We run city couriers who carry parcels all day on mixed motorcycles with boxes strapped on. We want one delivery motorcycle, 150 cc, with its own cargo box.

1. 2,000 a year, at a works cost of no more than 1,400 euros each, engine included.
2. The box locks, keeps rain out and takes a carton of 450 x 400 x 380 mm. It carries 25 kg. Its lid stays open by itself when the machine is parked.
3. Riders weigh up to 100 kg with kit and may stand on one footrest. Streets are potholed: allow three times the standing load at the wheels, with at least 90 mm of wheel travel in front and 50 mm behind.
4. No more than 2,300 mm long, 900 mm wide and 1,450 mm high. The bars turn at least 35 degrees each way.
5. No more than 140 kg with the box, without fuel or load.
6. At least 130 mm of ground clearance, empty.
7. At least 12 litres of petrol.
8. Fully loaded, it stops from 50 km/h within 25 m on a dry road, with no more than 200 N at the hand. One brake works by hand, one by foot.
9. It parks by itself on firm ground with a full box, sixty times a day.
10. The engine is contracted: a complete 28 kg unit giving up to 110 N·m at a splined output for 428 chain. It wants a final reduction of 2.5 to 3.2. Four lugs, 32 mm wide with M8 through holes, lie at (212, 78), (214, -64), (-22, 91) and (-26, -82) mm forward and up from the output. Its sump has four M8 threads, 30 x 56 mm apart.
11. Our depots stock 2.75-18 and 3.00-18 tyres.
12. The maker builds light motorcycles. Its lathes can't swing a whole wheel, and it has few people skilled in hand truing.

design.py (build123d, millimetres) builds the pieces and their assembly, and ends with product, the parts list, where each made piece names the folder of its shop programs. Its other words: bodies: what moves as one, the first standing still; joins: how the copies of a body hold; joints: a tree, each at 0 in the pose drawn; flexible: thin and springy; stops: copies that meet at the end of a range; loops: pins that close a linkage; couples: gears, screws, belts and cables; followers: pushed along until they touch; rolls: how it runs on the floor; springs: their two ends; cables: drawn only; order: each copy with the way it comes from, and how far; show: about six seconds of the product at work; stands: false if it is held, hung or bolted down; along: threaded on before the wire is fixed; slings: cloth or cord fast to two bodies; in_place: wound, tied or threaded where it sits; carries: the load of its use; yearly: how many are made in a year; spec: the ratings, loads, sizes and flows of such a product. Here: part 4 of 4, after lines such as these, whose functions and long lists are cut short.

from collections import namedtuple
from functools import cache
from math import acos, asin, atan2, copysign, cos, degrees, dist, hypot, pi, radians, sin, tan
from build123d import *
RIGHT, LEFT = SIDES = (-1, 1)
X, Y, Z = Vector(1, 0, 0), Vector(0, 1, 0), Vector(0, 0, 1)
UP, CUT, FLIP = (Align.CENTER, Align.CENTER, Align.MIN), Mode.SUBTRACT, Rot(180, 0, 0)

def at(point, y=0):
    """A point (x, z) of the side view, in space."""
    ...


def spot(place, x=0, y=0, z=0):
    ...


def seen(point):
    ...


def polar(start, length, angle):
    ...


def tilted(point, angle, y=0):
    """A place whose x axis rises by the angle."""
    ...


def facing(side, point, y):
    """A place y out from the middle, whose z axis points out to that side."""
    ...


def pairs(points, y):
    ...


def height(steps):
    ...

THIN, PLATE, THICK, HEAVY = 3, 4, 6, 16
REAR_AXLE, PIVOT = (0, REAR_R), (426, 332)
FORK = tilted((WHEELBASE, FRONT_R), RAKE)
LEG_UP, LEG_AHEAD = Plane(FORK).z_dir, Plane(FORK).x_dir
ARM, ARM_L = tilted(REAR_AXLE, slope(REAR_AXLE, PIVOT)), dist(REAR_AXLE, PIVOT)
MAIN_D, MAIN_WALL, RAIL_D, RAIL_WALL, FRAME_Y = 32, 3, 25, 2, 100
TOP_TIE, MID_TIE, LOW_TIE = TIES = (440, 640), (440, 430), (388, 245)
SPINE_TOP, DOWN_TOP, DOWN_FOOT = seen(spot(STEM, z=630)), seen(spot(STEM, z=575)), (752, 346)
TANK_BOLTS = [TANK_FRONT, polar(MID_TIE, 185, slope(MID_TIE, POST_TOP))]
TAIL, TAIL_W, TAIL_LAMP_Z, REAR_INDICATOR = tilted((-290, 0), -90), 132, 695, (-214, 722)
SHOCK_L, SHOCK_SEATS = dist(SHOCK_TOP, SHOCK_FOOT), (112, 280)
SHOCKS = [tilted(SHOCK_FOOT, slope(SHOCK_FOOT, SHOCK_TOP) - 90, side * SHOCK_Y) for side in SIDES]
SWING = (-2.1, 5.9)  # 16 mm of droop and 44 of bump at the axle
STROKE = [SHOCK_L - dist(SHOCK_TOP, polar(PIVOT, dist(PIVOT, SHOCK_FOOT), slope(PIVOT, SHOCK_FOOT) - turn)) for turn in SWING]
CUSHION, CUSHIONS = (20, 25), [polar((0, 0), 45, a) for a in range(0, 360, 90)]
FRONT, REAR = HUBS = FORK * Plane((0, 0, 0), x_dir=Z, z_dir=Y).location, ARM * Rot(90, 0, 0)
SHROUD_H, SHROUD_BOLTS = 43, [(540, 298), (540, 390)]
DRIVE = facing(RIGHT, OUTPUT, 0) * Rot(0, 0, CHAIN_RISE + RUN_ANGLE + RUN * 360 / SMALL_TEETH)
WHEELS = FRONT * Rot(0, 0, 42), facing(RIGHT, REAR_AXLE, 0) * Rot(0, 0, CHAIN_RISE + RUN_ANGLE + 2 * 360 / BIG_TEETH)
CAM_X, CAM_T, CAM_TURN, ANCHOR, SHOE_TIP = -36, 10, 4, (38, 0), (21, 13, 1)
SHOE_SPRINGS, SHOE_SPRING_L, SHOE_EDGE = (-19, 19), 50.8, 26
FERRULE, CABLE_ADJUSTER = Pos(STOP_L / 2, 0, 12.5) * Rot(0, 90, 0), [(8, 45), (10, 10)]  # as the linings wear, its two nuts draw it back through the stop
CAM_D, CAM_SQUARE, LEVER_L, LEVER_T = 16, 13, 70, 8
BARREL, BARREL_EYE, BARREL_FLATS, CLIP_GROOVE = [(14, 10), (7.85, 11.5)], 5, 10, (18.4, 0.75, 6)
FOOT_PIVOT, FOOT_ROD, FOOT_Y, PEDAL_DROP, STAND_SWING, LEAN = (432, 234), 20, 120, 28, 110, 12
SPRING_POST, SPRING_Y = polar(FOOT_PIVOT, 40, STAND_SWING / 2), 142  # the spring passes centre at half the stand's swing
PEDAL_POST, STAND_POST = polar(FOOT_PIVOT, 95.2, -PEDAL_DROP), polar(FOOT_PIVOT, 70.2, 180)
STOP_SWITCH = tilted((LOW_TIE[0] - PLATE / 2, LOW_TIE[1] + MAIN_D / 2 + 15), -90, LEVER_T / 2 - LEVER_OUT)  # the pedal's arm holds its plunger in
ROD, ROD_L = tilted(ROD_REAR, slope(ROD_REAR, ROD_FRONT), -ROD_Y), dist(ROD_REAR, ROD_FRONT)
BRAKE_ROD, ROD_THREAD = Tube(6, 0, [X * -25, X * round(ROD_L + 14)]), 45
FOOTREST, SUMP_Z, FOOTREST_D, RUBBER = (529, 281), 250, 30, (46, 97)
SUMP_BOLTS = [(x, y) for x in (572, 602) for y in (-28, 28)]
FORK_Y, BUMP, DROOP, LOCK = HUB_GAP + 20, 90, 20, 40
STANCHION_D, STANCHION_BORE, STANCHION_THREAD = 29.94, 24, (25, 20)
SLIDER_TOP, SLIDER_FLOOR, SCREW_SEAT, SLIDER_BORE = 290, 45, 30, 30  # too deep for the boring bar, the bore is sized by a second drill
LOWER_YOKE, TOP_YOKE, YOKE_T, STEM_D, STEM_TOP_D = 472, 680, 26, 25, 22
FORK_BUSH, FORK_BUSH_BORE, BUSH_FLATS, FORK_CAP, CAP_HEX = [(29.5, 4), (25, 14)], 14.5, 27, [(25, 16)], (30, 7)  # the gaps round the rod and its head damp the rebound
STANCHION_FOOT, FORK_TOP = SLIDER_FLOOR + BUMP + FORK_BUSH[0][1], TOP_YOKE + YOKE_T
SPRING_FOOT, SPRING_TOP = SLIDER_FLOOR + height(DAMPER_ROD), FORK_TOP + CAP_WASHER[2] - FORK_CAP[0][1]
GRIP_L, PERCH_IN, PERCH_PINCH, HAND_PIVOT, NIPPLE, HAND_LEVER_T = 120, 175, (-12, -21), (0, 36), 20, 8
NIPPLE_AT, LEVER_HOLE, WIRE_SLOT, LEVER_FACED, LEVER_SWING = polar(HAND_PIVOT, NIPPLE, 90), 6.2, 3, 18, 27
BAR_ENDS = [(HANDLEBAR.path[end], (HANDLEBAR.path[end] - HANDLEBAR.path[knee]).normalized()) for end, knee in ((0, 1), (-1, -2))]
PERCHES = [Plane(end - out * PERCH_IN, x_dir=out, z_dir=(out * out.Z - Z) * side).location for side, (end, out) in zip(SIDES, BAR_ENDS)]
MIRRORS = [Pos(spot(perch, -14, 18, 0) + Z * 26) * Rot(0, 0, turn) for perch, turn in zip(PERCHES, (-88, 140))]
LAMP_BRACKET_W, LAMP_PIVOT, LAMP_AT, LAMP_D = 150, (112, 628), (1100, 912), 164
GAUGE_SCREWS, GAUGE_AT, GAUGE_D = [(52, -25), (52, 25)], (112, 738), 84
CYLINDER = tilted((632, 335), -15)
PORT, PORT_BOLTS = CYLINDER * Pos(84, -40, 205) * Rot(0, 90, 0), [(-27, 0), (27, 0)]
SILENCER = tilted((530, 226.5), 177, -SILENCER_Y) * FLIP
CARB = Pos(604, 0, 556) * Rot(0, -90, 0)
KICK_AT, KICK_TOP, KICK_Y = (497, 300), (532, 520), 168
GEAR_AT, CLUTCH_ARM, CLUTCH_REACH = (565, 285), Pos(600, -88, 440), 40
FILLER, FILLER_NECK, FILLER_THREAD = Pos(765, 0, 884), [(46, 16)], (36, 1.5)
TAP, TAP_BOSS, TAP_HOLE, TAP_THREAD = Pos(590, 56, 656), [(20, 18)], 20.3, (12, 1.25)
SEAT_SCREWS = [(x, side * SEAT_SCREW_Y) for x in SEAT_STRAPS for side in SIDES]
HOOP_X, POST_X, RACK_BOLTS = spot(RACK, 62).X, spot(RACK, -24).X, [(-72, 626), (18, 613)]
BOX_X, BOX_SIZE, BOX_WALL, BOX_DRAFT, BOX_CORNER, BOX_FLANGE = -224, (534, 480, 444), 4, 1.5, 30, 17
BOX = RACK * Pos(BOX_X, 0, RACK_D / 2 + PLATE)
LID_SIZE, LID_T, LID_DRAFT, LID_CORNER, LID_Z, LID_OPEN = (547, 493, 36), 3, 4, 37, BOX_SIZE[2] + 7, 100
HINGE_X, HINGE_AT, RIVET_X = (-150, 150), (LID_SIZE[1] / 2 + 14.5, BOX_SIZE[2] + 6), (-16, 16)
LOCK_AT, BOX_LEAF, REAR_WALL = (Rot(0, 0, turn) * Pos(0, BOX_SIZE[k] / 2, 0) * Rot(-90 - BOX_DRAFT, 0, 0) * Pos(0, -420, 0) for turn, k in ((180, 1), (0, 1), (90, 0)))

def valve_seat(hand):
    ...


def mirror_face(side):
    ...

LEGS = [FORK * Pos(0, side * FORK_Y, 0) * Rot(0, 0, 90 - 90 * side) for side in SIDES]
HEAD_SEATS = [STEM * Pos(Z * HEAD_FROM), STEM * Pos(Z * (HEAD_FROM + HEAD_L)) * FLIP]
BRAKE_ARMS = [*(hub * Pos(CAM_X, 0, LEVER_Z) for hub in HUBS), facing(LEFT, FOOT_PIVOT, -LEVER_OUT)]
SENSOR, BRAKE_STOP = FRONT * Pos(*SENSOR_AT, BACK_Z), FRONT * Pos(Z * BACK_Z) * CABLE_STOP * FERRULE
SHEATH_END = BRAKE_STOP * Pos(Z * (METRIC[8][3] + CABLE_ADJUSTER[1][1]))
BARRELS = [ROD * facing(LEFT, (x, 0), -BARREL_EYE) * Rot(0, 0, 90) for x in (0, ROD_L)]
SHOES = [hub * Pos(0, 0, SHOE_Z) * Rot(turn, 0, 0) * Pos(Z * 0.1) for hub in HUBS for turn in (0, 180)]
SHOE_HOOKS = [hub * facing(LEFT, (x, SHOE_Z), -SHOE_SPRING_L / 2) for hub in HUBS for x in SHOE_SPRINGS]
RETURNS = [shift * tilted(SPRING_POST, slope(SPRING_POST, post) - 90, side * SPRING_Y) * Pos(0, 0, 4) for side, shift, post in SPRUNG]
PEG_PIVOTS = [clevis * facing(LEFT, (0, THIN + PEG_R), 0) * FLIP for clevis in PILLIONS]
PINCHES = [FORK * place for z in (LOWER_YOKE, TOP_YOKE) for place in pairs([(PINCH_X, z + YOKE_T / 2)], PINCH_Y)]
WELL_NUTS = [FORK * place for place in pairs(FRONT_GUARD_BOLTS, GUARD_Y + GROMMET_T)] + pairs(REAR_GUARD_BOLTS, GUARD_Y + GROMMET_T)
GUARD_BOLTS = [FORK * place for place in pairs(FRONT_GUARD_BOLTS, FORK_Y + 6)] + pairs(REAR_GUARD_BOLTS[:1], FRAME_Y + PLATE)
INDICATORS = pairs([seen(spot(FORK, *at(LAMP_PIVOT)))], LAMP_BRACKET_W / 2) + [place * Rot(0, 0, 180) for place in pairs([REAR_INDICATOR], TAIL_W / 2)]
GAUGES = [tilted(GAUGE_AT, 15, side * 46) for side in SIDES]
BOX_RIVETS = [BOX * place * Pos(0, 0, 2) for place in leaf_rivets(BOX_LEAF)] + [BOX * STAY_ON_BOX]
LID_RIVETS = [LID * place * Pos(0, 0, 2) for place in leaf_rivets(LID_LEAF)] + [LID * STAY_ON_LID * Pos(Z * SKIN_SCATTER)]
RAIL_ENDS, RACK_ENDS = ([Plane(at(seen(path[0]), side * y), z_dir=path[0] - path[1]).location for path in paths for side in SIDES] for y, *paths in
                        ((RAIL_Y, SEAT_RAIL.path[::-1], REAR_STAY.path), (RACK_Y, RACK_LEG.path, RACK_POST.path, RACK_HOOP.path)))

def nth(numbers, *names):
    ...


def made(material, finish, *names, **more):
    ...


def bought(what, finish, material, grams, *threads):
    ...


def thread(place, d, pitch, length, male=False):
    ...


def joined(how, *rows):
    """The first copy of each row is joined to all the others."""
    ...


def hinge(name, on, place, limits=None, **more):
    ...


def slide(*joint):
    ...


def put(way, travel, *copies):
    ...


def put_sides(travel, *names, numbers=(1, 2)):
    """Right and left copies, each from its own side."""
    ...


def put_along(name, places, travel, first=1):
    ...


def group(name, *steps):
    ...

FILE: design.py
def cable(d, **runs):
    """Through the points on each body in turn."""
    stops = [(body.replace("_", " "), Vector(point)) for body, points in runs.items() for point in points]
    ways = [(stops[min(k + 1, len(stops) - 1)][1] - stops[max(k - 1, 0)][1]).normalized() for k in range(len(stops))]
    return {"d": d, "finish": "black rubber", "through": [[*stop, way] for stop, way in zip(stops, ways)]}


ONE, TWO, FOUR = 1, (1, 2), (1, 2, 3, 4)
ENGINE, SHOCK = "engine unit 150 cc 9 kW, five speeds, with clutch, alternator, starter, kick and gear levers", "coil shock absorber 315 mm, 22 N/mm"
HEADLAMP, INDICATOR, GAUGE = "headlamp 12 V 35 W", "indicator 12 V 10 W, M8 stud", "gauge set 12 V with ignition switch"
THROTTLE, HINGE, CAM_LOCK = "right handlebar switch 12 V with twist grip and stop-lamp switch, for 22.2 mm bar", "butt hinge 50 mm", "cam lock M19 x 35"
PLUNGER, TAPER_BEARING = "stop-lamp switch 12 V 5 A, M10x1, plunger with 4 mm of stroke", "taper roller bearing 32005, 25 x 47 x 15, with dust seal"
STEEL, BLACK, WHITE, ZINC = "mild steel S235", "black paint", "white paint", "zinc steel"
PINCH_THREAD = thread(Pos(*PERCH_PINCH, -1), 6, 1, 8)

# Bolts are class 8.8; plain nuts, and screws in tapped metal, get threadlocker; wheel bearings are sealed, with C3 play
STANDARD = {
    "Wave washer": "DIN137 M8", "Peg bolt": "ISO4017 M8x40", "Adjuster bolt": "ISO4017 M6x35", "Guard nut": "ISO7040 M6",
    "Axle nut": "ISO10511 M14x1.5", "Washer": "ISO7089 M10", "Stud nut": "ISO7040 M10", "Wheel bearing inner": "BEARING 6202",
    "Wheel bearing outer": "BEARING 6202",
    "Sprocket bolt": "ISO4017 M8x25", "Shaft washer": "ISO7089 M14", "Shaft nut": "ISO10511 M14x1.5", "Arm nut": "ISO4032 M10", "Barrel clip": "DIN6799 6",
    "Rod nut": "ISO4032 M6", "Shroud bolt": "ISO4017 M6x55", "Footrest bolt": "ISO4017 M8x30", "Adjusting nut": "ISO4035 M24x1.5",
    "Stem nut": "ISO4035 M20x1.5", "Pinch screw": "ISO4762 M8x30", "Stop screw": "ISO4762 M8x16", "Damper screw": "ISO4762 M8x30",
    "Mudguard bolt": "ISO4017 M6x55", "Tail bolt": "ISO4017 M6x16", "Clamp screw": "ISO4762 M8x65", "Lever bolt": "ISO4017 M6x30",
    "Lever nut": "ISO7040 M6", "Gauge bolt": "ISO4017 M6x16", "Horn bolt": "ISO4017 M6x45", "Unit nut": "ISO7040 M5",
    "Engine bolt": "ISO4017 M8x55", "Flange bolt": "ISO4017 M6x20", "Hanger bolt": "ISO4017 M8x16", "Tank bolt": "ISO4017 M8x90",
    "Seat insert": "INSERT M6x10", "Seat screw": "ISO4762 M6x16", "Cover screw": "TAPPING 4.2x13", "Panel screw": "ISO7045 M5x16",
    "Rack bolt": "ISO4017 M8x20", "Box bolt": "ISO4017 M8x25", "Box rivet": "RIVET 4x6", "Lid rivet": "RIVET 4x5",
    "Switch bolt": "ISO4017 M6x16", "Cam screw": "ISO7045 M5x8", "Keeper rivet": "RIVET 4x6", "Wheel magnet": "MAGNET 4x3",
    "Sensor nut": "ISO4035 M8x1", "Cable nut": "ISO4035 M8x1", "Switch nut": "ISO4035 M10x1",
    **dict.fromkeys(("Peg nut", "Indicator nut", "Engine nut", "Tank nut", "Rack nut", "Box nut"), "ISO7040 M8")}


def wheel_steps(k, end):
    out = Plane(HUBS[k - 1]).z_dir
    return [*put(out, 50, f"Drum ring-{k}", f"{end} wheel-1", nth(2 * k - 1, "Wheel bearing inner", "Wheel bearing outer")),
            *put(-out, 80, f"{end} spacer-1", nth(2 * k, "Wheel bearing inner", "Wheel bearing outer")),
            *put_along("Tyre valve", [WHEELS[k - 1] * valve_seat(3 - 2 * k)], 80, k), {"put": [f"{end} tyre-1"], "in_place": "opened"}]  # levered over the rim


def brake_group(k):
    out, shoes = Plane(HUBS[k - 1]).z_dir, (2 * k - 1, 2 * k)
    return [*(group(f"shoe {n}", *put(way, 40, *nth(n, "Brake shoe", "Lining")), *put(-way, 10, f"Shoe tip-{n}")) for n in shoes for way in [Plane(SHOES[n - 1]).y_dir]),
            group(f"brake {k}", *put(-out, 60, f"Brake plate-{k}", f"Brake cam-{k}", *(f"@shoe {n}" for n in shoes), f"Anchor pin-{k}", *nth(shoes, "Shoe spring")),
                  *put(out, 40, *nth(k, "Brake arm", "Arm nut")))]


def leg_group(k):
    return group(f"leg {k}", group(f"damper {k}", *put(-LEG_UP, 180, *nth(k, "Damper rod", "Rebound spring"))),
                 *put(-LEG_UP, 30, *nth(k, "Stanchion", "Fork bush")), *put(LEG_UP, 700, f"@damper {k}", f"Fork spring-{k}"),
                 *put(-LEG_UP, 350, *nth(k, "Fork slider", "Foot washer", "Damper screw")), *put(LEG_UP, 440, *nth(k, "Fork seal", "Seal clip", "Gaiter")))


product = {
    "name": "Delivery motorcycle",
    "yearly": 2000,
    "pieces": {
        **made("structural steel S355", BLACK, "Head tube", "Backbone", "Down tube", "Centre post", "Cross tube", "Seat rail", "Rear stay", "Tail tie",
               "Right pivot plate", "Left pivot plate", "Shock plate", "Shock stud", "Pivot sleeve", "Swingarm arm", "Pivot tube", "Arm brace", "Axle plate",
               "Brake pedal", "Stand shaft", "Stand leg", "Footrest bar", "Footrest plate", "Handlebar", "Steering stop", "Stop pin", "Seat strap", "Crush sleeve"),
        **made(STEEL, BLACK, "Head gusset", "Front engine plate", "Rear engine plate", "Switch tab", "Silencer post", "Tail bracket", "Battery tray",
               "Pillion clevis", "Torque lug", "Chain guard", "Foot pad", "Lamp bracket", "Rack hoop", "Rack loop", "Rack post", "Rack leg", "Rack brace",
               "Rack foot", "Rack strap"),
        **made(STEEL, ZINC, "Adjuster cap", "Guard spacer", "Floor plate", "Front spacer", "Rear spacer"),
        **made("free-cutting steel 11SMnPb30", ZINC, "Axle collar", "Head shim", "Damper rod"),
        **made("free-cutting steel 11SMnPb30", ZINC, "Rod barrel", threads=[thread(facing(LEFT, (0, BARREL_EYE), BARREL_FLATS / 2), 6, 1, BARREL_FLATS)]),
        **made(STEEL, ZINC, "Brake rod", threads=[thread(tilted(seen(end), turn), 6, 1, ROD_THREAD, True) for end, turn in zip(BRAKE_ROD.path, (90, -90))]),
        **made("free-cutting steel 11SMnPb30", ZINC, "Fork cap", threads=[thread(FLIP, STANCHION_THREAD[0], 1, FORK_CAP[0][1], True)]),
        **made("free-cutting steel 11SMnPb30", ZINC, "Fork bush", threads=[thread(Pos(Z * height(FORK_BUSH)), STANCHION_THREAD[0], 1, FORK_BUSH[1][1], True)]),
        # 42CrMo4 bar comes quenched and tempered
        **made("alloy steel 42CrMo4", ZINC, "Front axle", "Rear axle", "Pivot spindle", "Steering stem", "Brake cam", "Anchor pin"),
        **made("alloy steel 42CrMo4", BLACK, "Pedal shaft"),
        **made("steel C45", ZINC, "Front sprocket", "Rear sprocket", "Brake arm", "Pedal arm"),
        **made("steel C45", "chrome", "Swingarm sleeve"),
        **made("steel C45", "chrome", "Stanchion", threads=[thread(end, STANCHION_THREAD[0], 1, STANCHION_THREAD[1]) for end in (FLIP, Pos(Z * (FORK_TOP - STANCHION_FOOT)))]),
        **made("spring steel", "blackened steel", "Fork spring", "Rebound spring", "Shoe spring", "Return spring", "Shoe tip"),
        **made("cast iron", "cast iron", "Drum ring"),
        **made(STEEL, "#85888c paint", "Exhaust pipe", "Exhaust flange", "Tail pipe", "Silencer hanger"),
        **made("steel DC01", "#85888c paint", "Silencer half", "Baffle"),
        **made("steel DC01", WHITE, "Right tank half", "Left tank half", "Tank tunnel"),
        **made(STEEL, WHITE, "Filler neck", "Tap boss"),
        **made("aluminium A356", BLACK, "Front wheel", "Rear wheel"),  # A356 castings and 6061 forgings are quenched and aged before they are cut
        **made("aluminium A356", "aluminium", "Fork slider", "Pillion peg"),
        **made("aluminium A380", BLACK, "Brake plate"),
        **made("aluminium A380", "aluminium", "Brake shoe"),
        **made("aluminium 6061-T6", BLACK, "Lower yoke", "Top yoke", "Hand lever"),
        **made("aluminium 6061-T6", "aluminium", "Adjuster block", "Bar riser", "Bar cap"),
        **made("aluminium 5052-H32", "aluminium", "Hub cover"),
        **made("ABS", WHITE, "Front mudguard", "Right side cover", "Left side cover"),
        **made("PP", "black plastic", "Rear mudguard", "Right side panel", "Left side panel"),
        **made("ABS", "black plastic", "Seat base"),
        **made("HDPE", "white plastic", "Cargo box"),
        **made("ASA", "white plastic", "Box lid"),
        **made("stainless steel 304", "stainless steel", "Lock keeper"),
        **made("rubber EPDM", "black rubber", "Footrest rubber"),
        **made("foam", "grey foam", "Seat foam"),
        **made("fabric", "#2b2c2e plastic", "Seat cover"),  # vinyl on a knitted back
        **{name: {"bought": what} for name, what in STANDARD.items()},
        "Engine": bought(ENGINE, "#1c1c20 paint", "aluminium", 27000, *(thread(PORT * Pos(*hole), 6, 1, 20) for hole in PORT_BOLTS),
                         *(thread(Pos(*hole, SUMP_Z) * FLIP, 8, 1.25, 20) for hole in SUMP_BOLTS), *(thread(facing(LEFT, hole, 48), 6, 1, 16) for hole in SHROUD_BOLTS)),
        "Output shaft": bought(ENGINE, "steel", "steel", 120, thread(Pos(Z * 28.5), 14, 1.5, 22, True)),
        "Sprocket shroud": bought("sprocket cover, sold with the engine", "#1c1c20 paint", "aluminium", 180),
        "Sprocket clip": {**bought("circlip DIN 471, 45 x 1.75", "blackened steel", "spring steel", 8), "flexible": True},
        "Seal clip": {**bought("circlip DIN 472, 40 x 1.75", "blackened steel", "spring steel", 5), "flexible": True},
        "Foot washer": bought("sealing washer DIN 7603, 8 x 12 x 1", "copper", "copper", 0.5),
        "Cap washer": bought("sealing washer DIN 7603, 25 x 30 x 2", "aluminium", "aluminium", 1),
        "Port ring": bought("exhaust sealing ring 31 x 39", "copper", "copper", 5),
        "Guard stud": bought("weld stud M6x12", BLACK, STEEL, 3, thread(Pos(Z * 12), 6, 1, 11, True)),
        "Unit stud": bought("weld stud M5x30", BLACK, STEEL, 4, thread(Pos(Z * 30), 5, 0.8, 29, True)),
        "Kick lever": bought(ENGINE, "chrome", "steel", 550),
        "Kick pedal": bought(ENGINE, "chrome", "steel", 150),
        "Gear lever": bought(ENGINE, "chrome", "steel", 300),
        "Clutch arm": bought(ENGINE, ZINC, "steel", 80),
        "Carburettor": bought("slide carburettor 27 mm, with clip", "aluminium", "aluminium", 500),
        "Air filter": bought("air filter for a 36 mm spigot, with clip", "black rubber", "rubber NBR", 120),
        "Exhaust clamp": bought("T-bolt band clip 34 to 37 mm", "stainless steel", "stainless steel 304", 40),
        "Fuel cap": bought("vented fuel cap M36x1.5 with NBR seal", "chrome", "zinc", 150, thread(Pos(), *FILLER_THREAD, 12, True)),
        "Fuel tap": bought("fuel tap M12x1.25 with NBR seal", "zinc", "zinc", 90, thread(Pos(), *TAP_THREAD, 12, True)),
        "Rail plug": bought("ribbed plug for tube 25 x 2", "black plastic", "LDPE", 3),
        "Rack plug": bought("ribbed plug for tube 16 x 2", "black plastic", "LDPE", 1),
        "Tank rubber": bought("flanged rubber bush 14 x 22 with steel sleeve for M8", "black rubber", "rubber NBR", 12),
        "Chain": bought("roller chain 428H, 110 links", "blackened steel", "steel", 1000),
        "Front tyre": bought("tyre 2.75-18 with inner tube", "black rubber", "rubber NR", 3700),
        "Rear tyre": bought("tyre 3.00-18 with inner tube", "black rubber", "rubber NR", 4400),
        "Tyre valve": bought("tyre valve, sold on the inner tube", "black rubber", "rubber EPDM", 10),
        "Drive cushion": bought("bonded rubber bush 20 x 25 with M8 sleeve", ZINC, "steel", 35, thread(Pos(Z * CUSHION[1]), 8, 1.25, CUSHION[1])),
        "Lining": bought("moulded brake lining 110 x 24 x 4", "dark grey plastic", "bakelite", 20),  # fibres and metal in phenolic resin
        "Head bearing inner": bought(TAPER_BEARING, "steel", "bearing steel 100Cr6", 65),
        "Head bearing outer": bought(TAPER_BEARING, "steel", "bearing steel 100Cr6", 50),
        "Pivot bush": bought("flanged bush 20 x 24 x 27", "bronze", "sintered bronze", 25),
        "Long neck pin": bought("grooved pin with neck, DIN 1469 8x50", ZINC, "steel", 19),
        "Short neck pin": bought("grooved pin with neck, DIN 1469 8x40", ZINC, "steel", 14),
        "Shock body": bought(SHOCK, "chrome", "steel", 600),
        "Shock rod": bought(SHOCK, "chrome", "steel", 300),
        "Shock spring": bought(SHOCK, "#c9c48a paint", "spring steel", 400),
        "Fork seal": bought("fork oil seal 30 x 40 x 8", "black rubber", "rubber NBR", 10),
        "Gaiter": bought("fork gaiter 30 / 48", "black rubber", "rubber EPDM", 70),
        "Panel grommet": bought("rubber grommet 7 x 14 x 4", "black rubber", "rubber EPDM", 2),
        "Well nut": bought("rubber well nut M6", "black rubber", "rubber EPDM", 4, thread(Pos(Z * -6), 6, 1, 10)),
        "Right switch": bought(THROTTLE, BLACK, "aluminium", 250, thread(PERCHES[0].inverse() * MIRRORS[0], 10, 1.25, 16), PINCH_THREAD),
        "Twist grip": bought(THROTTLE, "black rubber", "PA6", 80),
        "Left switch": bought("left handlebar switch 12 V, for 22.2 mm bar", BLACK, "aluminium", 250, thread(PERCHES[1].inverse() * MIRRORS[1], 10, 1.25, 16), PINCH_THREAD),
        "Left grip": bought("handlebar grip 22.2 x 120", "black rubber", "rubber", 60),
        **{f"{side} mirror": bought(f"{side.lower()} mirror M10x1.25", "black plastic", "steel", 250, thread(Pos(), 10, 1.25, 14, True)) for side in ("Right", "Left")},
        "Mirror glass": bought("mirror glass 127 x 80", "chrome", "glass", 35),
        "Gauge set": bought(GAUGE, "chrome", "ABS", 700, *(thread(Pos(*hole, FORK_TOP + THIN) * FLIP, 6, 1, 17) for hole in GAUGE_SCREWS)),
        "Gauge dial": bought(GAUGE, "black plastic", "ABS", 10),
        "Headlamp": bought(HEADLAMP, BLACK, "steel", 700, *(thread(tilted(LAMP_AT, -90).inverse() * ear * Pos(Z * -THIN), 8, 1.25, 16) for ear in INDICATORS[:2])),
        "Headlamp lens": bought(HEADLAMP, "clear", "PC", 100),
        "Indicator": bought(INDICATOR, "chrome", "ABS", 90, thread(Pos(), 8, 1.25, 14, True)),
        "Indicator lens": bought(INDICATOR, "clear", "PC", 15),
        "Tail lamp": bought("tail and stop lamp 12 V 21/5 W", "#a3121a plastic", "acrylic", 220, *(thread(Pos(Y * y), 6, 1, 16) for y in (-30, 30))),
        "Round reflector": bought("amber reflector 56 mm, M5 stud", "#f5ae45 plastic", "acrylic", 20, thread(Pos(), 5, 0.8, 8, True)),
        "Side reflector": bought("self-adhesive amber reflector 90 x 34", "#f5ae45 plastic", "acrylic", 20),
        "Horn": bought("horn 12 V 18 W", BLACK, "steel", 170, thread(FLIP, 6, 1, 16)),
        "Speed sensor": bought("Hall speed sensor 12 V, M8x1", "chrome", "brass C360", 8, thread(Pos(Z * 20), 8, 1, 20, True)),
        "Cable adjuster": bought("cable adjuster M8x1 x 45, sold on the brake cable", ZINC, "steel", 18, thread(FLIP, CABLE_ADJUSTER[0][0], 1, CABLE_ADJUSTER[0][1], True)),
        "Stop switch": bought(PLUNGER, "black plastic", "PA6-GF30", 15, thread(Pos(Z * 27), 10, 1, 35, True)),
        "Switch plunger": bought(PLUNGER, "black plastic", "PA6-GF30", 1),
        "Battery": bought("sealed lead battery 12 V 7 Ah", "black plastic", "PP", 2400),
        "Battery band": bought("battery band 20 mm", "black rubber", "rubber EPDM", 20),
        "Regulator": bought("regulator and rectifier 12 V 8 A", "aluminium", "aluminium", 100),
        "Ignition unit": bought("capacitor ignition unit with coil, 12 V", "black plastic", "PBT-GF30", 150),
        "Fuse box": bought("fuse box 15 A with starter and flasher relays, 12 V", "black plastic", "PBT-GF30", 150),
        "Lid seal": bought("sponge edge seal, cut to length and joined", "black rubber", "foam", 200),
        "Lid stay": bought("webbing stay 20 x 600 with eyelets", "black fabric", "fabric", 18),
        "Box leaf": bought(HINGE, "stainless steel", "stainless steel 304", 45),
        "Lid leaf": bought(HINGE, "stainless steel", "stainless steel 304", 25),
        "Lock barrel": bought(CAM_LOCK, "chrome", "zinc", 45, thread(Pos(), 19, 1, 34, True)),
        "Lock nut": bought("thin nut M19x1", "chrome", "steel", 6, thread(FLIP, 19, 1, BOX_WALL)),
        "Lock plug": bought(CAM_LOCK, "chrome", "zinc", 25, thread(Pos(Z * -28), 5, 0.8, 9.5)),
        "Lock cam": bought("hook cam 30 mm, square 8", ZINC, "steel", 16),
    },
    "bodies": {
        "frame": ["Backbone-1"],

        "steering": [*nth(ONE, "Steering stem", "Adjusting nut", "Stem nut", "Lower yoke", "Top yoke", "Lamp bracket", "Handlebar", "Right switch", "Left switch",
                          "Left grip", "Right mirror", "Left mirror", "Gauge set", "Headlamp", "Headlamp lens"),
                     *nth(TWO, "Head bearing inner", "Head shim", "Stop screw", "Stanchion", "Fork bush", "Fork cap", "Cap washer", "Fork spring", "Gaiter", "Bar riser", "Bar cap",
                          "Lever bolt", "Lever nut", "Switch bolt", "Mirror glass", "Gauge dial", "Gauge bolt", "Indicator", "Indicator lens", "Round reflector"),
                     *nth(FOUR, "Pinch screw", "Clamp screw")],
        "fork": [*nth(ONE, "Front mudguard", "Front axle", "Front spacer", "Hub cover", "Brake plate", "Anchor pin", "Speed sensor", "Sensor nut", "Cable adjuster"),
                 *nth(TWO, "Fork slider", "Damper rod", "Rebound spring", "Damper screw", "Fork seal", "Side reflector", "Axle nut", "Wheel bearing inner", "Axle collar",
                      "Foot washer", "Seal clip", "Shoe spring", "Cable nut"), *nth(FOUR, "Well nut", "Mudguard bolt")],
        "swingarm": [*nth(ONE, "Pivot tube", "Arm brace", "Torque lug", "Chain guard", "Rear axle", "Rear spacer"), "Axle collar-3", *nth(2, "Brake plate", "Anchor pin"),
                     *nth(TWO, "Swingarm arm", "Axle plate", "Pivot bush", "Adjuster block", "Adjuster cap", "Adjuster bolt", "Guard stud", "Guard nut"),
                     *nth((3, 4), "Shock stud", "Washer", "Stud nut", "Axle nut", "Wheel bearing inner", "Shoe spring")],
        "front wheel": [*nth(ONE, "Front wheel", "Front tyre", "Tyre valve", "Drum ring", "Wheel magnet"), *nth(TWO, "Wheel bearing outer")],
        "rear wheel": [*nth(ONE, "Rear wheel", "Rear tyre", "Rear sprocket", "Sprocket clip"), *nth(2, "Tyre valve", "Drum ring"), *nth((3, 4), "Wheel bearing outer"),
                       *nth(FOUR, "Drive cushion", "Sprocket bolt")],
        "output": [*nth(ONE, "Output shaft", "Front sprocket"), *nth(2, "Shaft washer", "Shaft nut")],
        **{f"{body} {k}": [f"{piece}-{k}"] for k in TWO for body, piece in (("shock top", "Shock rod"), ("shock", "Shock body"), ("peg", "Pillion peg"))},
        **{f"shoe {k}": nth(k, "Brake shoe", "Lining", "Shoe tip") for k in FOUR},
        "front cam": nth(ONE, "Brake cam", "Brake arm", "Arm nut"),
        "rear cam": nth(2, "Brake cam", "Brake arm", "Arm nut"),
        "pedal": [*nth(ONE, "Pedal shaft", "Brake pedal", "Foot pad", "Short neck pin", "Pedal arm"), "Arm nut-3"],
        "rod": ["Brake rod-1", *nth(TWO, "Rod barrel", "Barrel clip", "Rod nut")],
        "stand": [*nth(ONE, "Stand shaft", "Stand leg", "Shaft washer", "Shaft nut"), *nth(2, "Foot pad", "Short neck pin")],
        "brake lever": ["Hand lever-1"], "clutch lever": ["Hand lever-2"], "throttle": ["Twist grip-1"], "clutch": ["Clutch arm-1"],
        "kick": ["Kick lever-1"], "kick pedal": ["Kick pedal-1"], "gear": ["Gear lever-1"], "plunger": ["Switch plunger-1"],
        "lid": [*nth(ONE, "Box lid", "Lid seal", "Lock keeper"), *nth(TWO, "Lid leaf", "Keeper rivet"), *nth(range(1, 6), "Lid rivet")],
        "lock": nth(ONE, "Lock plug", "Lock cam", "Cam screw"),
    },

    "joins": [
        *joined("weld",  # MIG; tank and silencer TIG; studs by the stud gun
                nth(ONE, "Head tube", "Backbone", "Down tube", "Steering stop"), nth(ONE, "Backbone", "Cross tube", "Centre post"),
                ["Centre post-1", "Cross tube-2", "Crush sleeve-4"], ["Down tube-1", *nth((1, 2, 3), "Crush sleeve")],
                ["Cross tube-3", "Switch tab-1"], nth(ONE, "Right pivot plate", "Silencer post"),
                ["Battery tray-1", *nth((1, 2, 3), "Unit stud")], ["Swingarm arm-2", *nth(TWO, "Guard stud")],
                ["Tail tie-1", "Tail bracket-1", *nth(TWO, "Seat rail")], ["Battery tray-1", "Cross tube-1", "Seat strap-2"], ["Torque lug-1", "Swingarm arm-1"],
                nth(ONE, "Brake pedal", "Pedal shaft", "Foot pad"), ["Stand leg-1", "Stand shaft-1", "Foot pad-2"], nth(ONE, "Footrest bar", "Footrest plate"),
                ["Silencer half-1", "Silencer half-2", "Baffle-1"], nth(ONE, "Exhaust pipe", "Exhaust flange"),
                nth(ONE, "Right tank half", "Left tank half", "Tank tunnel", "Filler neck"), nth(ONE, "Left tank half", "Tank tunnel", "Filler neck", "Tap boss"),
                ["Rack loop-1", "Rack hoop-1", *nth(TWO, "Rack post", "Rack leg", "Rack brace"), *nth((1, 2, 3), "Rack strap")]),
        *(join for k, side in zip(TWO, ("Right", "Left")) for join in joined(
            "weld", [f"Head gusset-{k}", *nth(ONE, "Head tube", "Backbone", "Down tube")], [f"Rear engine plate-{k}", *nth((2, 3), "Cross tube")],
            [*nth(k, "Seat rail", "Rear stay", "Shock plate"), "Cross tube-1", *nth(TWO, "Seat strap")], nth(k, "Shock plate", "Rear stay", "Shock stud"),
            [f"{side} pivot plate-1", *nth((2, 3), "Cross tube"), *nth(k, "Rear stay", "Pivot sleeve", "Stop pin", "Pillion clevis")],
            [*nth(k, "Swingarm arm", "Axle plate"), "Pivot tube-1", "Arm brace-1"], [f"Axle plate-{k}", f"Shock stud-{k + 2}"],
            [f"Silencer half-{k}", *nth(ONE, "Tail pipe", "Silencer hanger")],
            [*nth(k, "Rack foot", "Rack post", "Rack leg"), "Rack hoop-1"], nth(k, "Rack post", "Rack brace"))),
        # A tyre is held on its rim by the air in its tube, and the seat's inserts are melted in
        *joined("press", ["Head tube-1", *nth(TWO, "Head bearing outer")], nth(ONE, "Steering stem", "Lower yoke"),
                [*nth(ONE, "Front wheel", "Front tyre", "Tyre valve"), *nth(TWO, "Wheel bearing outer")],
                [*nth(ONE, "Rear wheel", "Rear tyre"), "Tyre valve-2", *nth((3, 4), "Wheel bearing outer"), *nth(FOUR, "Drive cushion")],
                *(nth(k, "Brake plate", "Anchor pin") for k in TWO), ["Tank tunnel-1", *nth(FOUR, "Tank rubber")], ["Pivot tube-1", *nth(TWO, "Pivot bush")],
                *zip(nth(ONE, "Right pivot plate", "Left pivot plate", "Right side panel", "Left side panel"), nth(TWO, "Long neck pin", "Panel grommet")),
                ["Brake pedal-1", "Short neck pin-1"], ["Stand leg-1", "Short neck pin-2"], ["Footrest bar-1", *nth(TWO, "Footrest rubber")],
                *(nth(k, "Fork slider", "Fork seal") for k in TWO), *(nth(k, "Damper rod", "Rebound spring") for k in TWO),
                ["Handlebar-1", "Left grip-1"], ["Seat base-1", *nth(FOUR, "Seat insert")],
                *zip(nth(FOUR, "Rail plug"), nth(TWO, "Seat rail", "Rear stay")),
                *zip(nth(range(1, 7), "Rack plug"), nth(TWO, "Rack leg", "Rack post") + nth((1, 1), "Rack hoop"))),
        # The clips of carburettor and filter are not drawn; the silencer's slit neck is drawn onto the pipe over sealing paste
        *joined("clamp", *([f"Stanchion-{k}", "Lower yoke-1", "Top yoke-1"] for k in TWO), nth(ONE, "Carburettor", "Engine", "Air filter"),
                nth(ONE, "Handlebar", "Right switch", "Left switch"), ["Exhaust clamp-1", *nth(TWO, "Silencer half")]),
        *joined("overmould", ["Front wheel-1", "Drum ring-1"], ["Rear wheel-1", "Drum ring-2"]),  # cast in
        # The seat cover also has a hem that is stapled under the base
        *joined("glue", *(nth(k, "Brake shoe", "Lining", "Shoe tip") for k in FOUR), nth(ONE, "Front wheel", "Wheel magnet"), nth(ONE, "Seat foam", "Seat base", "Seat cover"),
                *(nth(k, "Fork slider", "Side reflector") for k in TWO), *([f"Shock plate-{k}", f"Side reflector-{k + 2}"] for k in TWO),
                ["Right mirror-1", "Mirror glass-1"], ["Left mirror-1", "Mirror glass-2"]),
        *joined("tie", nth(ONE, "Battery band", "Battery", "Battery tray")),  # stretched round both and hooked
    ],
    # Shock tops, rear cam and rod have no range of their own: their loops turn them by a few degrees
    "joints": [
        hinge("steering", "frame", HEAD_SEATS[0], [-LOCK, LOCK], holds_by="hand"),
        slide("fork", "steering", LEGS[0] * Pos(Z * SLIDER_TOP), [-DROOP, BUMP]),
        hinge("swingarm", "frame", facing(LEFT, PIVOT, 0), SWING),  # both stops are inside the shocks
        hinge("front wheel", "fork", FRONT),
        hinge("rear wheel", "swingarm", REAR * FLIP),
        hinge("output", "frame", DRIVE * FLIP * Pos(Z * 40)),
        *(hinge(f"shock top {k}", "frame", SHOCKS[k - 1] * facing(LEFT, (0, SHOCK_L), 0)) for k in TWO),
        *(slide(f"shock {k}", f"shock top {k}", SHOCKS[k - 1] * Pos(Z * 160), STROKE) for k in TWO),
        # The brakes' ranges end where new linings meet the drum; stretch and wear take them further
        *(hinge(f"shoe {k}", "fork" if k < 3 else "swingarm", SHOES[k - 1] * Pos(*ANCHOR), [-0.52, 0]) for k in FOUR),
        hinge("front cam", "fork", BRAKE_ARMS[0], [0, CAM_TURN]),
        hinge("rear cam", "swingarm", BRAKE_ARMS[1]),
        hinge("pedal", "frame", BRAKE_ARMS[2], [0, CAM_TURN]),
        hinge("rod", "pedal", BARRELS[1]),
        slide("plunger", "frame", STOP_SWITCH * Pos(Z * 22), [0, 4]),
        # Levers and twist grip are pulled back through their cables, by the shoe springs and the springs in clutch and carburettor
        hinge("brake lever", "steering", PERCHES[0] * Pos(*HAND_PIVOT) * FLIP, [0, CAM_TURN * LEVER_L / NIPPLE], holds_by="hand"),
        hinge("clutch lever", "steering", PERCHES[1] * Pos(*HAND_PIVOT) * FLIP, [0, LEVER_SWING], holds_by="hand"),
        hinge("clutch", "frame", CLUTCH_ARM, [0, LEVER_SWING * NIPPLE / CLUTCH_REACH]),
        hinge("throttle", "steering", PERCHES[0] * tilted((PERCH_IN - GRIP_L, 0), -90), [0, 70]),
        # Kick and gear levers are brought back by springs inside the engine
        hinge("kick", "frame", facing(RIGHT, KICK_AT, 110), [0, 85], after={"kick pedal": 160}, holds_by=["Engine-1", "Kick lever-1"]),
        hinge("kick pedal", "kick", Pos(at(KICK_TOP, -KICK_Y)) * FLIP, [0, 160]),
        hinge("gear", "frame", facing(LEFT, GEAR_AT, 40), [-12, 12], holds_by=["Engine-1", "Gear lever-1"]),
        hinge("stand", "frame", facing(RIGHT, FOOT_PIVOT, -FRAME_Y), [0, STAND_SWING]),
        *(hinge(f"peg {k}", "frame", PEG_PIVOTS[k - 1], [0, 90], holds_by=nth(k, "Wave washer", "Pillion peg")) for k in TWO),
        hinge("lock", "frame", BOX * LOCK_AT, [0, 90], holds_by=["Lock barrel-1", "Lock plug-1"]),
        hinge("lid", "frame", BOX * Pos(HINGE_X[0], *HINGE_AT) * Rot(0, -90, 0), [0, LID_OPEN], after={"lock": 90}, holds_by="hand"),  # open, it leans on its stay
    ],
    "stops": [{"joint": joint, "at": value, "between": between} for joint, value, *between in (
        ("steering", LOCK, "Stop screw-1", "Steering stop-1"), ("steering", -LOCK, "Stop screw-2", "Steering stop-1"),
        ("fork", BUMP, "Fork slider-1", "Fork bush-1"), ("fork", -DROOP, "Rebound spring-1", "Fork bush-1"), ("pedal", 0, "Brake pedal-1", "Stop pin-1"),
        ("stand", 0, "Stand leg-1", "Stop pin-2"), ("stand", STAND_SWING, "Stand leg-1", "Stop pin-2"))],
    "slings": [["Lid stay-1", "frame", "lid"]],
    "loops": [*({"between": [f"shock {k}", "swingarm"], "at": SHOCKS[k - 1].position, "axis": Y} for k in TWO),
              {"between": ["rod", "rear cam"], "at": ROD.position, "axis": Y}],
    "couples": [{"follows": "rear wheel", "drive": "output", "between": ["Rear sprocket-1", "Front sprocket-1"], "belt": "Chain-1"},
                {"follows": "front cam", "drive": "brake lever", "ratio": NIPPLE / LEVER_L, "cable": True},
                {"follows": "clutch", "drive": "clutch lever", "ratio": NIPPLE / CLUTCH_REACH, "cable": True}],
    "followers": [*({"joint": f"shoe {k}", "between": [f"Shoe tip-{k}", f"Brake cam-{(k + 1) // 2}"], "toward": 1} for k in FOUR),
                  {"joint": "plunger", "between": nth(ONE, "Switch plunger", "Pedal arm"), "toward": 1}],
    "springs": [{"copy": copy, "from": [first, spot(place, z=start)], "to": [second, spot(place, z=end)]} for copy, place, first, start, second, end in (
        *((f"Fork spring-{k}", LEGS[k - 1], "fork", SPRING_FOOT, "steering", SPRING_TOP) for k in TWO),
        *((f"Gaiter-{k}", LEGS[k - 1], "fork", SLIDER_TOP - 14, "steering", LOWER_YOKE) for k in TWO),
        *((f"Shock spring-{k}", SHOCKS[k - 1], f"shock {k}", SHOCK_SEATS[0], f"shock top {k}", SHOCK_SEATS[1]) for k in TWO),
        *((f"Shoe spring-{k}", SHOE_HOOKS[k - 1], f"shoe {k + k % 2}", 0, f"shoe {k + k % 2 - 1}", SHOE_SPRING_L) for k in FOUR),
        *((f"Return spring-{k}", RETURNS[k - 1], "frame", 0, body, dist(SPRING_POST, STAND_POST) - 8) for k, body in zip(TWO, ("pedal", "stand"))))],
    "rolls": {"along": X, "wheels": [["front wheel", "Front tyre-1"], ["rear wheel", "Rear tyre-1"]], "driven_by": "rear wheel"},
    "cables": [
        cable(6, brake_lever=[spot(PERCHES[0], -9, NIPPLE_AT[1])],
              steering=[*(spot(PERCHES[0], x, NIPPLE_AT[1]) for x in (-48, -60)), spot(FORK, 18, -64, 725), spot(FORK, 24, -45, 670), spot(FORK, -10, 45, 560),
                        spot(FORK, -72, 62, 512)],
              fork=[(996, 72, 560), (1040, 76, 455), (1150, 68, 384), spot(SHEATH_END, z=12), SHEATH_END.position, spot(SHEATH_END, z=-height(CABLE_ADJUSTER))],
              front_cam=[spot(BRAKE_ARMS[0], 9, 3 - LEVER_L, LEVER_T / 2)]),
        cable(6, clutch_lever=[spot(PERCHES[1], -9, NIPPLE_AT[1])],
              steering=[*(spot(PERCHES[1], x, NIPPLE_AT[1]) for x in (-48, -60)), spot(FORK, 18, 64, 725), spot(FORK, 24, 45, 670), spot(FORK, -12, -40, 590)],
              frame=[(935, -50, 715), (894, -52, 590), (880, -72, 490), (790, -122, 450), spot(CLUTCH_ARM, 70, -CLUTCH_REACH, 10)], clutch=[spot(CLUTCH_ARM, 0, -CLUTCH_REACH, 10)]),
        cable(5, throttle=[spot(PERCHES[0], 54, 20)], steering=[spot(PERCHES[0], 30, 35, -25), spot(FORK, 14, -72, 735), spot(FORK, 18, -52, 670)],
              frame=[(940, -42, 760), (870, -45, 652), (640, -30, 654), (575, -4, 648), spot(CARB, 68, 0, 37)]),
        # the speed sensor's lead, and the fuel hose with a clip at each end
        cable(4, steering=[spot(FORK * GAUGES[0]), spot(FORK, 84, -20, 700), spot(FORK, 30, 10, 640), spot(FORK, -6, 52, 560), spot(FORK, -70, 70, 512)],
              fork=[(992, 80, 560), (1030, 82, 440), (1110, 76, 380), spot(SENSOR, 44, -45, 18), spot(SENSOR, 30, -8, 24), spot(SENSOR, 8, 0, 34), spot(SENSOR, z=20)]),
        cable(8, frame=[spot(TAP, z=-42), (588, 58, 570), (570, 56, 538), spot(CARB, -20, 40, 37)]),
        # battery leads, starter lead and plug lead
        cable(6, frame=[(398, 45, 623), (375, 62, 632), (340, 62, 632), (338, 42, 622)]),
        cable(6, frame=[(398, -45, 623), (410, -64, 615), (450, -64, 520), (540, -40, 446)]),
        cable(6, frame=[(338, 37, 552), (345, 37, 472), (440, 40, 474), (520, 45, 474)]),
        cable(7, frame=[(338, 6, 552), (340, 62, 535), (430, 66, 545), (600, 95, 560), (680, 120, 550), spot(CYLINDER, 14, 102, 222)]),
        # sleeved looms, each with its feed and earth cores; ties, plugs and the leads through the indicators' stalks are not drawn
        cable(6, frame=[(338, -37, 552), (345, -37, 472), (440, -34, 474), (520, -20, 432)]),
        cable(5, frame=[(338, -6, 552), (345, -28, 468), (440, -27, 464), (512, -26, 425)]),
        *(cable(5, frame=[(338, y, 622), (326, y / 2 + 15, 638), (334, 32, 622)]) for y in (-37, 0)),
        cable(4, frame=[spot(STOP_SWITCH, z=-28), (346, -50, 278), (384, -32, 305), (384, -30, 400), (342, 24, 465), (334, 44, 552)]),
        cable(9, frame=[(327, 40, 610), (322, 62, 600), (430, 64, 608), (560, 78, 645), (840, 50, 650), (945, 46, 735)],
              steering=[spot(FORK, -20, 40, 610), spot(FORK, 40, 0, 660), (LAMP_AT[0] - 68, 0, LAMP_AT[1])]),
        cable(4, frame=[(327, 44, 604), (320, 66, 592), (430, 68, 598), (560, 86, 636), (840, 70, 640), (885, 62, 628)]),
        cable(5, steering=[spot(FORK * GAUGES[1]), (1045, 30, 980), (1060, 20, 962)]),
        *(cable(5, steering=[spot(perch, 20, 10, side * 22), (900, side * 150, 985), spot(FORK, 30, side * 66, 730), spot(FORK, 32, side * 60, 685), (1040, side * 25, 925)])
          for perch, side in zip(PERCHES, SIDES)),
        *(cable(4, frame=[(327, 37, 615), (190, 40, 640), (70, 62, 648), (-100, 50, 678), (-195, 35, 706), end])
          for end in ((-290, 0, 705), at(REAR_INDICATOR, 52), at(REAR_INDICATOR, -52))),
    ],
    "order": [
        # the frame is welded and coated, then gets its plugs, pegs and bearings
        {"put": ["Head tube-1"]}, *put(at(TOP_TIE) - at(SPINE_TOP), 60, "Backbone-1"), *put(at(DOWN_FOOT) - at(DOWN_TOP), 80, "Down tube-1"),
        *put(LEG_AHEAD, 30, "Steering stop-1"), *put_sides(30, "Head gusset"), *put(-X, 50, "Cross tube-1"), *put(-Z, 60, "Centre post-1", "Cross tube-2"),
        *put_sides(100, "Rear engine plate"), *put(Y, 220, "Cross tube-3", nth(FOUR, "Crush sleeve")),
        *put(-X, 50, "Seat rail-1"), *put(Y, 220, "Tail tie-1", "Tail bracket-1", "Seat rail-2"),
        *put(-Z, 50, *nth(TWO, "Rear stay")), *put(Z, 30, *nth(TWO, "Seat strap"), "Switch tab-1"),
        *put(-X - Z * 0.5, 250, "Battery tray-1"), *put(-X, 20, nth((1, 2, 3), "Unit stud")),
        *put(-Y, 30, "Right pivot plate-1"), *put(Y, 30, "Left pivot plate-1"), *put_sides(60, "Shock plate", "Shock stud", "Pivot sleeve", "Stop pin", "Pillion clevis"),
        *put(-Y, 20, "Silencer post-1"), *put_along("Rail plug", RAIL_ENDS, 13), *put_sides(60, "Panel grommet", "Long neck pin", "Pillion peg", "Wave washer"),
        *put_along("Peg bolt", PEG_PIVOTS, 45), *put_along("Peg nut", [pivot * FLIP for pivot in PEG_PIVOTS], 20),
        *put(-LEG_UP, 30, nth(1, "Head bearing inner", "Head bearing outer")), *put(LEG_UP, 30, nth(2, "Head bearing inner", "Head bearing outer")),
        # stand, electrics, engine and pedal
        group("stand", *put(-X, 60, "Stand shaft-1", "Stand leg-1", "Foot pad-2"), *put(Y, 40, "Short neck pin-2")), *put(Y, 100, "@stand"),
        *put(-Y, 23, *nth(ONE, "Shaft washer", "Shaft nut")), group("switch", *put(X, 45, nth(ONE, "Stop switch", "Switch plunger"), "Switch nut-1")),
        *put(-X, 40, "@switch"), *put(X, 32, "Switch nut-2"),
        *put(Y, 200, "Battery-1"), {"put": ["Battery band-1"], "in_place": "tied"},
        *put(-X, 40, "Regulator-1", "Ignition unit-1", "Fuse box-1", nth((1, 2, 3), "Unit nut")), *put(Y, 40, "Horn-1"), *put(-Y, 60, "Horn bolt-1"),
        {"put": nth(ONE, "Engine", "Output shaft", "Kick lever", "Kick pedal", "Gear lever", "Clutch arm"), "path": [[0, 0, -40], [0, -450, 0]]},
        *put_sides(20, "Front engine plate"), *put(-Y, 60, *nth(range(1, 7), "Engine bolt")), *put(Y, 15, *nth(range(1, 7), "Engine nut")),
        *put(Y, 60, "Front sprocket-1", *nth(2, "Shaft washer", "Shaft nut")), group("intake", *put(-X, 30, "Carburettor-1", "Air filter-1")),
        {"put": ["@intake"], "path": [[-13, 0, 0], [0, 200, 0]]},
        group("footrest", *put(Z, 80, "Footrest bar-1", "Footrest plate-1"), *put_sides(100, "Footrest rubber")),
        *put(-Z, 150, "@footrest", nth(FOUR, "Footrest bolt")),
        group("header", *put(-Plane(PORT).z_dir, 20, "Exhaust pipe-1", "Exhaust flange-1")), *put_along("Port ring", [PORT], 10),
        *put(-Y, 200, "@header"), *put_along("Flange bolt", [PORT, PORT], 25),
        group("pedal", *put(at(polar((0, 0), 1, -PEDAL_DROP)), 50, "Pedal shaft-1", "Brake pedal-1"), *put(Z, 20, "Foot pad-1"), *put(-Y, 40, "Short neck pin-1")),
        *put(-Y, 250, "@pedal"), *put(Y, 20, "Pedal arm-1", "Arm nut-3"), *put_sides(30, "Return spring"),
        # rear end
        *put(-X, 30, "Tail lamp-1"), *put(X, 25, "Tail bolt-3", "Tail bolt-4"),
        group("rear mudguard", {"put": ["Rear mudguard-1"]}, *put_along("Well nut", WELL_NUTS[4:], 25, 5)), *put(-Z, 400, "@rear mudguard", nth(TWO, "Guard spacer")),
        *put_along("Mudguard bolt", GUARD_BOLTS[4:], 60, 5), *put_sides(30, "Tail bolt"),

        group("swingarm", *put(Y, 220, "Swingarm arm-1", "Torque lug-1", "Pivot tube-1", "Arm brace-1", "Swingarm arm-2"),
              *put_sides(30, "Axle plate"), *put(-Y, 20, nth(TWO, "Guard stud")), *put_sides(30, "Shock stud", numbers=(3, 4)),
              *put_sides(40, "Pivot bush"), *put(-Y, 210, "Swingarm sleeve-1"), *put(-Y, 20, "Chain guard-1", nth(TWO, "Guard nut")),
              *put(-Plane(ARM).x_dir, 70, *nth(TWO, "Adjuster block", "Adjuster cap", "Adjuster bolt"))),
        {"put": ["@swingarm"], "path": [[-100, 0, 0], [0, 0, -300]]}, *put(-Y, 280, "Pivot spindle-1"), *put_sides(30, "Axle nut", numbers=(5, 6)), *brake_group(2),
        group("rear wheel", *wheel_steps(2, "Rear"), *put(Y, 40, nth(FOUR, "Drive cushion"), "Rear sprocket-1", "Sprocket clip-1", nth(FOUR, "Sprocket bolt"), "Axle collar-3"),
              *put(-Y, 50, "@brake 2")),
        {"put": ["@rear wheel"], "path": [Plane(ARM).x_dir * -30, [0, 0, -500]]}, *put(Y, 260, "Rear axle-1"), *put_sides(30, "Axle nut", numbers=(3, 4)),
        {"put": ["Chain-1"], "in_place": "threaded"}, *put(Y, 80, "Sprocket shroud-1", nth(TWO, "Shroud bolt")),
        group("rod", *put(-Plane(ROD).x_dir, 50, "Brake rod-1", "Rod barrel-1", "Rod nut-1"), *put(Plane(ROD).x_dir, 50, "Rod barrel-2", "Rod nut-2")),
        {"put": ["@rod"], "path": [Y * -12, Plane(ROD).x_dir * -800]}, *put(-X, 30, *nth(TWO, "Barrel clip")),
        *(step for k, side in zip(TWO, SIDES) for step in put(Y * side, 60, nth(k, "Shock body", "Shock rod", "Shock spring"), *nth((k, k + 2), "Washer", "Stud nut"))),
        # exhaust and tank
        group("exhaust", *put(-Y, 60, "Silencer half-1", "Baffle-1", "Tail pipe-1", "Silencer half-2"), *put(Z, 30, "Silencer hanger-1"),
              *put(-Plane(SILENCER).x_dir, 30, "Exhaust clamp-1")),
        *put(Plane(SILENCER).x_dir, 900, "@exhaust"), *put(-Y, 30, "Hanger bolt-1"),
        group("tank", *put(Y, 150, "Right tank half-1", "Left tank half-1"), *put(-Z, 250, "Tank tunnel-1", "Tap boss-1"),
              *put(Z, 40, "Filler neck-1", "Fuel cap-1"), *put(-Z, 250, "Fuel tap-1")),
        *put(Z, 300, "@tank"), *put_along("Tank rubber", pairs(TANK_BOLTS, 0), 20), *put(-Y, 95, nth(TWO, "Tank bolt")), *put(Y, 20, nth(TWO, "Tank nut")),
        # steering, fork and front wheel
        group("stem", *put(LEG_UP, 260, "Steering stem-1", "Lower yoke-1", "Head shim-1", nth(TWO, "Stop screw"))), *put(-LEG_UP, 260, "@stem"),
        *put(LEG_UP, 70, "Head shim-2", "Adjusting nut-1", "Top yoke-1", "Stem nut-1"), leg_group(1), leg_group(2), *put(-LEG_UP, 260, "@leg 1", "@leg 2"),

        *put(LEG_UP, 30, *nth(TWO, "Cap washer", "Fork cap")), *put_along("Pinch screw", PINCHES, 45),
        *put_sides(30, "Round reflector", "Side reflector"), *put_sides(30, "Side reflector", numbers=(3, 4)),
        group("front mudguard", {"put": ["Front mudguard-1"]}, *put_along("Well nut", WELL_NUTS[:4], 25)), *put(-LEG_UP, 380, "@front mudguard"),
        *put_along("Mudguard bolt", GUARD_BOLTS[:4], 60), *brake_group(1),
        group("front wheel", *wheel_steps(1, "Front"), *put(-Y, 40, "Axle collar-1", "Hub cover-1", "Axle collar-2"),
              *put(Y, 50, "Wheel magnet-1", "@brake 1", "Speed sensor-1", "Sensor nut-1")),
        *put(-LEG_UP, 360, "@front wheel"), *put(-Y, 290, "Front axle-1"), *put_sides(30, "Axle nut"),
        group("adjuster", *put(-Plane(BRAKE_STOP).z_dir, 50, *nth(ONE, "Cable adjuster", "Cable nut"))), *put(Plane(BRAKE_STOP).z_dir, 45, "@adjuster"),
        {"put": ["Cable nut-2"], "path": [Plane(BRAKE_STOP).z_dir * -25, Y * 60]},
        # handlebar and lamps
        group("gauges", *put(LEG_UP, 30, "Lamp bracket-1", ["Gauge set-1", *nth(TWO, "Gauge dial")]), *put(-LEG_UP, 30, nth(TWO, "Gauge bolt"))),
        {"put": ["@gauges"], "path": [LEG_AHEAD * 20, LEG_UP * 160]}, *put(LEG_UP, 160, nth(TWO, "Bar riser"), "Handlebar-1", nth(TWO, "Bar cap"), nth(FOUR, "Clamp screw")),
        *put(BAR_ENDS[0][1], 220, ["Right switch-1", "Twist grip-1"], "Hand lever-1"), *put(BAR_ENDS[1][1], 220, "Left switch-1", "Left grip-1", "Hand lever-2"),
        *put_along("Lever bolt", [PERCHES[0], PERCHES[1] * FLIP], 35), *put_along("Lever nut", [PERCHES[0] * FLIP, PERCHES[1]], 20),
        *put_along("Switch bolt", PERCHES, 30), *put(Z, 30, "Right mirror-1", "Left mirror-1"),
        *put_along("Mirror glass", [stem * mirror_face(side) for stem, side in zip(MIRRORS, SIDES)], 20),
        *put(X, 120, ["Headlamp-1", "Headlamp lens-1"]),
        # seat, covers, rack and box
        group("seat", *put(Z, 180, "Seat base-1", nth(FOUR, "Seat insert"), "Seat foam-1", "Seat cover-1")), *put(Z, 250, "@seat"),
        *({"put": [f"Seat screw-{n}"], "path": [Z * -100, X * -10, Y * 3 * y]} for n, (_, y) in enumerate(SEAT_SCREWS, 1)),
        *(step for k, side, name in zip(TWO, SIDES, ("Right", "Left")) for step in (
            group(f"cover {k}", *put(Y * side, 30, f"{name} side panel-1", f"{name} side cover-1"), *put(Y * -side, 30, nth((2 * k - 1, 2 * k), "Cover screw"))),
            {"put": [f"@cover {k}"], "path": [Y * side * 12, [-20, 0, 0], Y * side * 100]}, *put(Y * side, 30, nth((2 * k - 1, 2 * k), "Panel screw")))),
        group("rack", *put(X, 30, "Rack loop-1", "Rack hoop-1"), *put(-Z, 30, *nth(TWO, "Rack post", "Rack leg")), *put(-X - Z, 25, *nth(TWO, "Rack brace")),
              *put_sides(30, "Rack foot", numbers=(2, 1)), *put(Z, 30, nth((1, 2, 3), "Rack strap")), *put_along("Rack plug", RACK_ENDS, 13)),
        *put(Z, 250, "@rack"), *put_along("Rack bolt", pairs(RACK_BOLTS, 0), 30),
        *({"put": [f"Rack nut-{n}"], "path": [Y * -13 * side, (-40, 0, -100), Y * 200 * side]} for n, side in zip(FOUR, (RIGHT, RIGHT, LEFT, LEFT))),
        *(step for k, place in zip(FOUR, INDICATORS) for step in put(Plane(place).z_dir, 100, nth(k, "Indicator", "Indicator lens"))),
        *put_sides(20, "Indicator nut", numbers=(2, 1)),
        *put(Plane(BOX).z_dir, 480, "Cargo box-1", nth((1, 2, 3), "Floor plate"), nth(range(1, 7), "Box bolt")), *put(-Plane(BOX).z_dir, 22, *nth(range(1, 7), "Box nut")),
        *put(Plane(BOX * LOCK_AT).z_dir, 60, ["Lock barrel-1", "Lock plug-1"]), *put(-Plane(BOX * LOCK_AT).z_dir, 60, "Lock nut-1", "Lock cam-1", "Cam screw-1"),
        group("lid", *put(-Plane(BOX).z_dir, 80, "Box lid-1", "Lid seal-1", "Lock keeper-1", "Lid stay-1"), *put(Plane(BOX).z_dir, 20, "Lid rivet-5", nth(TWO, "Keeper rivet"))),
        {"put": ["@lid"], "path": [Plane(BOX).x_dir * 26, Plane(BOX).z_dir * 60]}, *put(Y, 30, *(nth(k, "Box leaf", "Lid leaf") for k in TWO)),
        *put_along("Box rivet", BOX_RIVETS, 20), *put_along("Lid rivet", LID_RIVETS[:4], 20),
    ],
    "show": [{"move": {"lock": 90}, "seconds": 0.3}, {"move": {"lid": LID_OPEN}, "seconds": 0.9}, {"move": {"lid": 0}, "seconds": 0.7}, {"move": {"lock": 0}, "seconds": 0.3},
             {"light": True, "seconds": 0.3}, {"move": {"throttle": 50, "output": 720}, "seconds": 2, "steady": True},
             {"move": {"throttle": 0, "brake lever": 14, "fork": 55, "swingarm": 3}, "seconds": 0.6},
             {"move": {"brake lever": 0, "fork": 0, "swingarm": 0}, "seconds": 0.5}, {"move": {"steering": 25, "stand": STAND_SWING}, "seconds": 0.8}],
    "stands": False,  # the rider holds it upright; parked, it leans on its side stand
    "carries": [{"on": ["Seat cover-1"], "newtons": 1000}, {"on": nth((1, 2, 3), "Floor plate"), "newtons": 300}],
    "spec": {"size": [2090, 815, 1308], "grams": 125000, "volts": 12,
             "flows": [{"of": "petrol", "bar": 0.02, "in": spot(FILLER, 0, 8, -2), "out": spot(TAP, z=-20), "bore": 4}],
             "work": [{"drive": "brake lever", "by": "hand", "out": "front cam", "travel": CAM_TURN}, {"drive": "pedal", "by": "foot", "out": "rear cam", "travel": CAM_TURN}],
             "loads": [*({"on": copy, "newtons": 1000, "way": -Z} for copy in nth(TWO, "Footrest rubber")), {"joint": "pedal", "newtons": 500},
                       {"joint": "brake lever", "newtons": 300}, {"joint": "output", "newton_metres": 110}]},
}
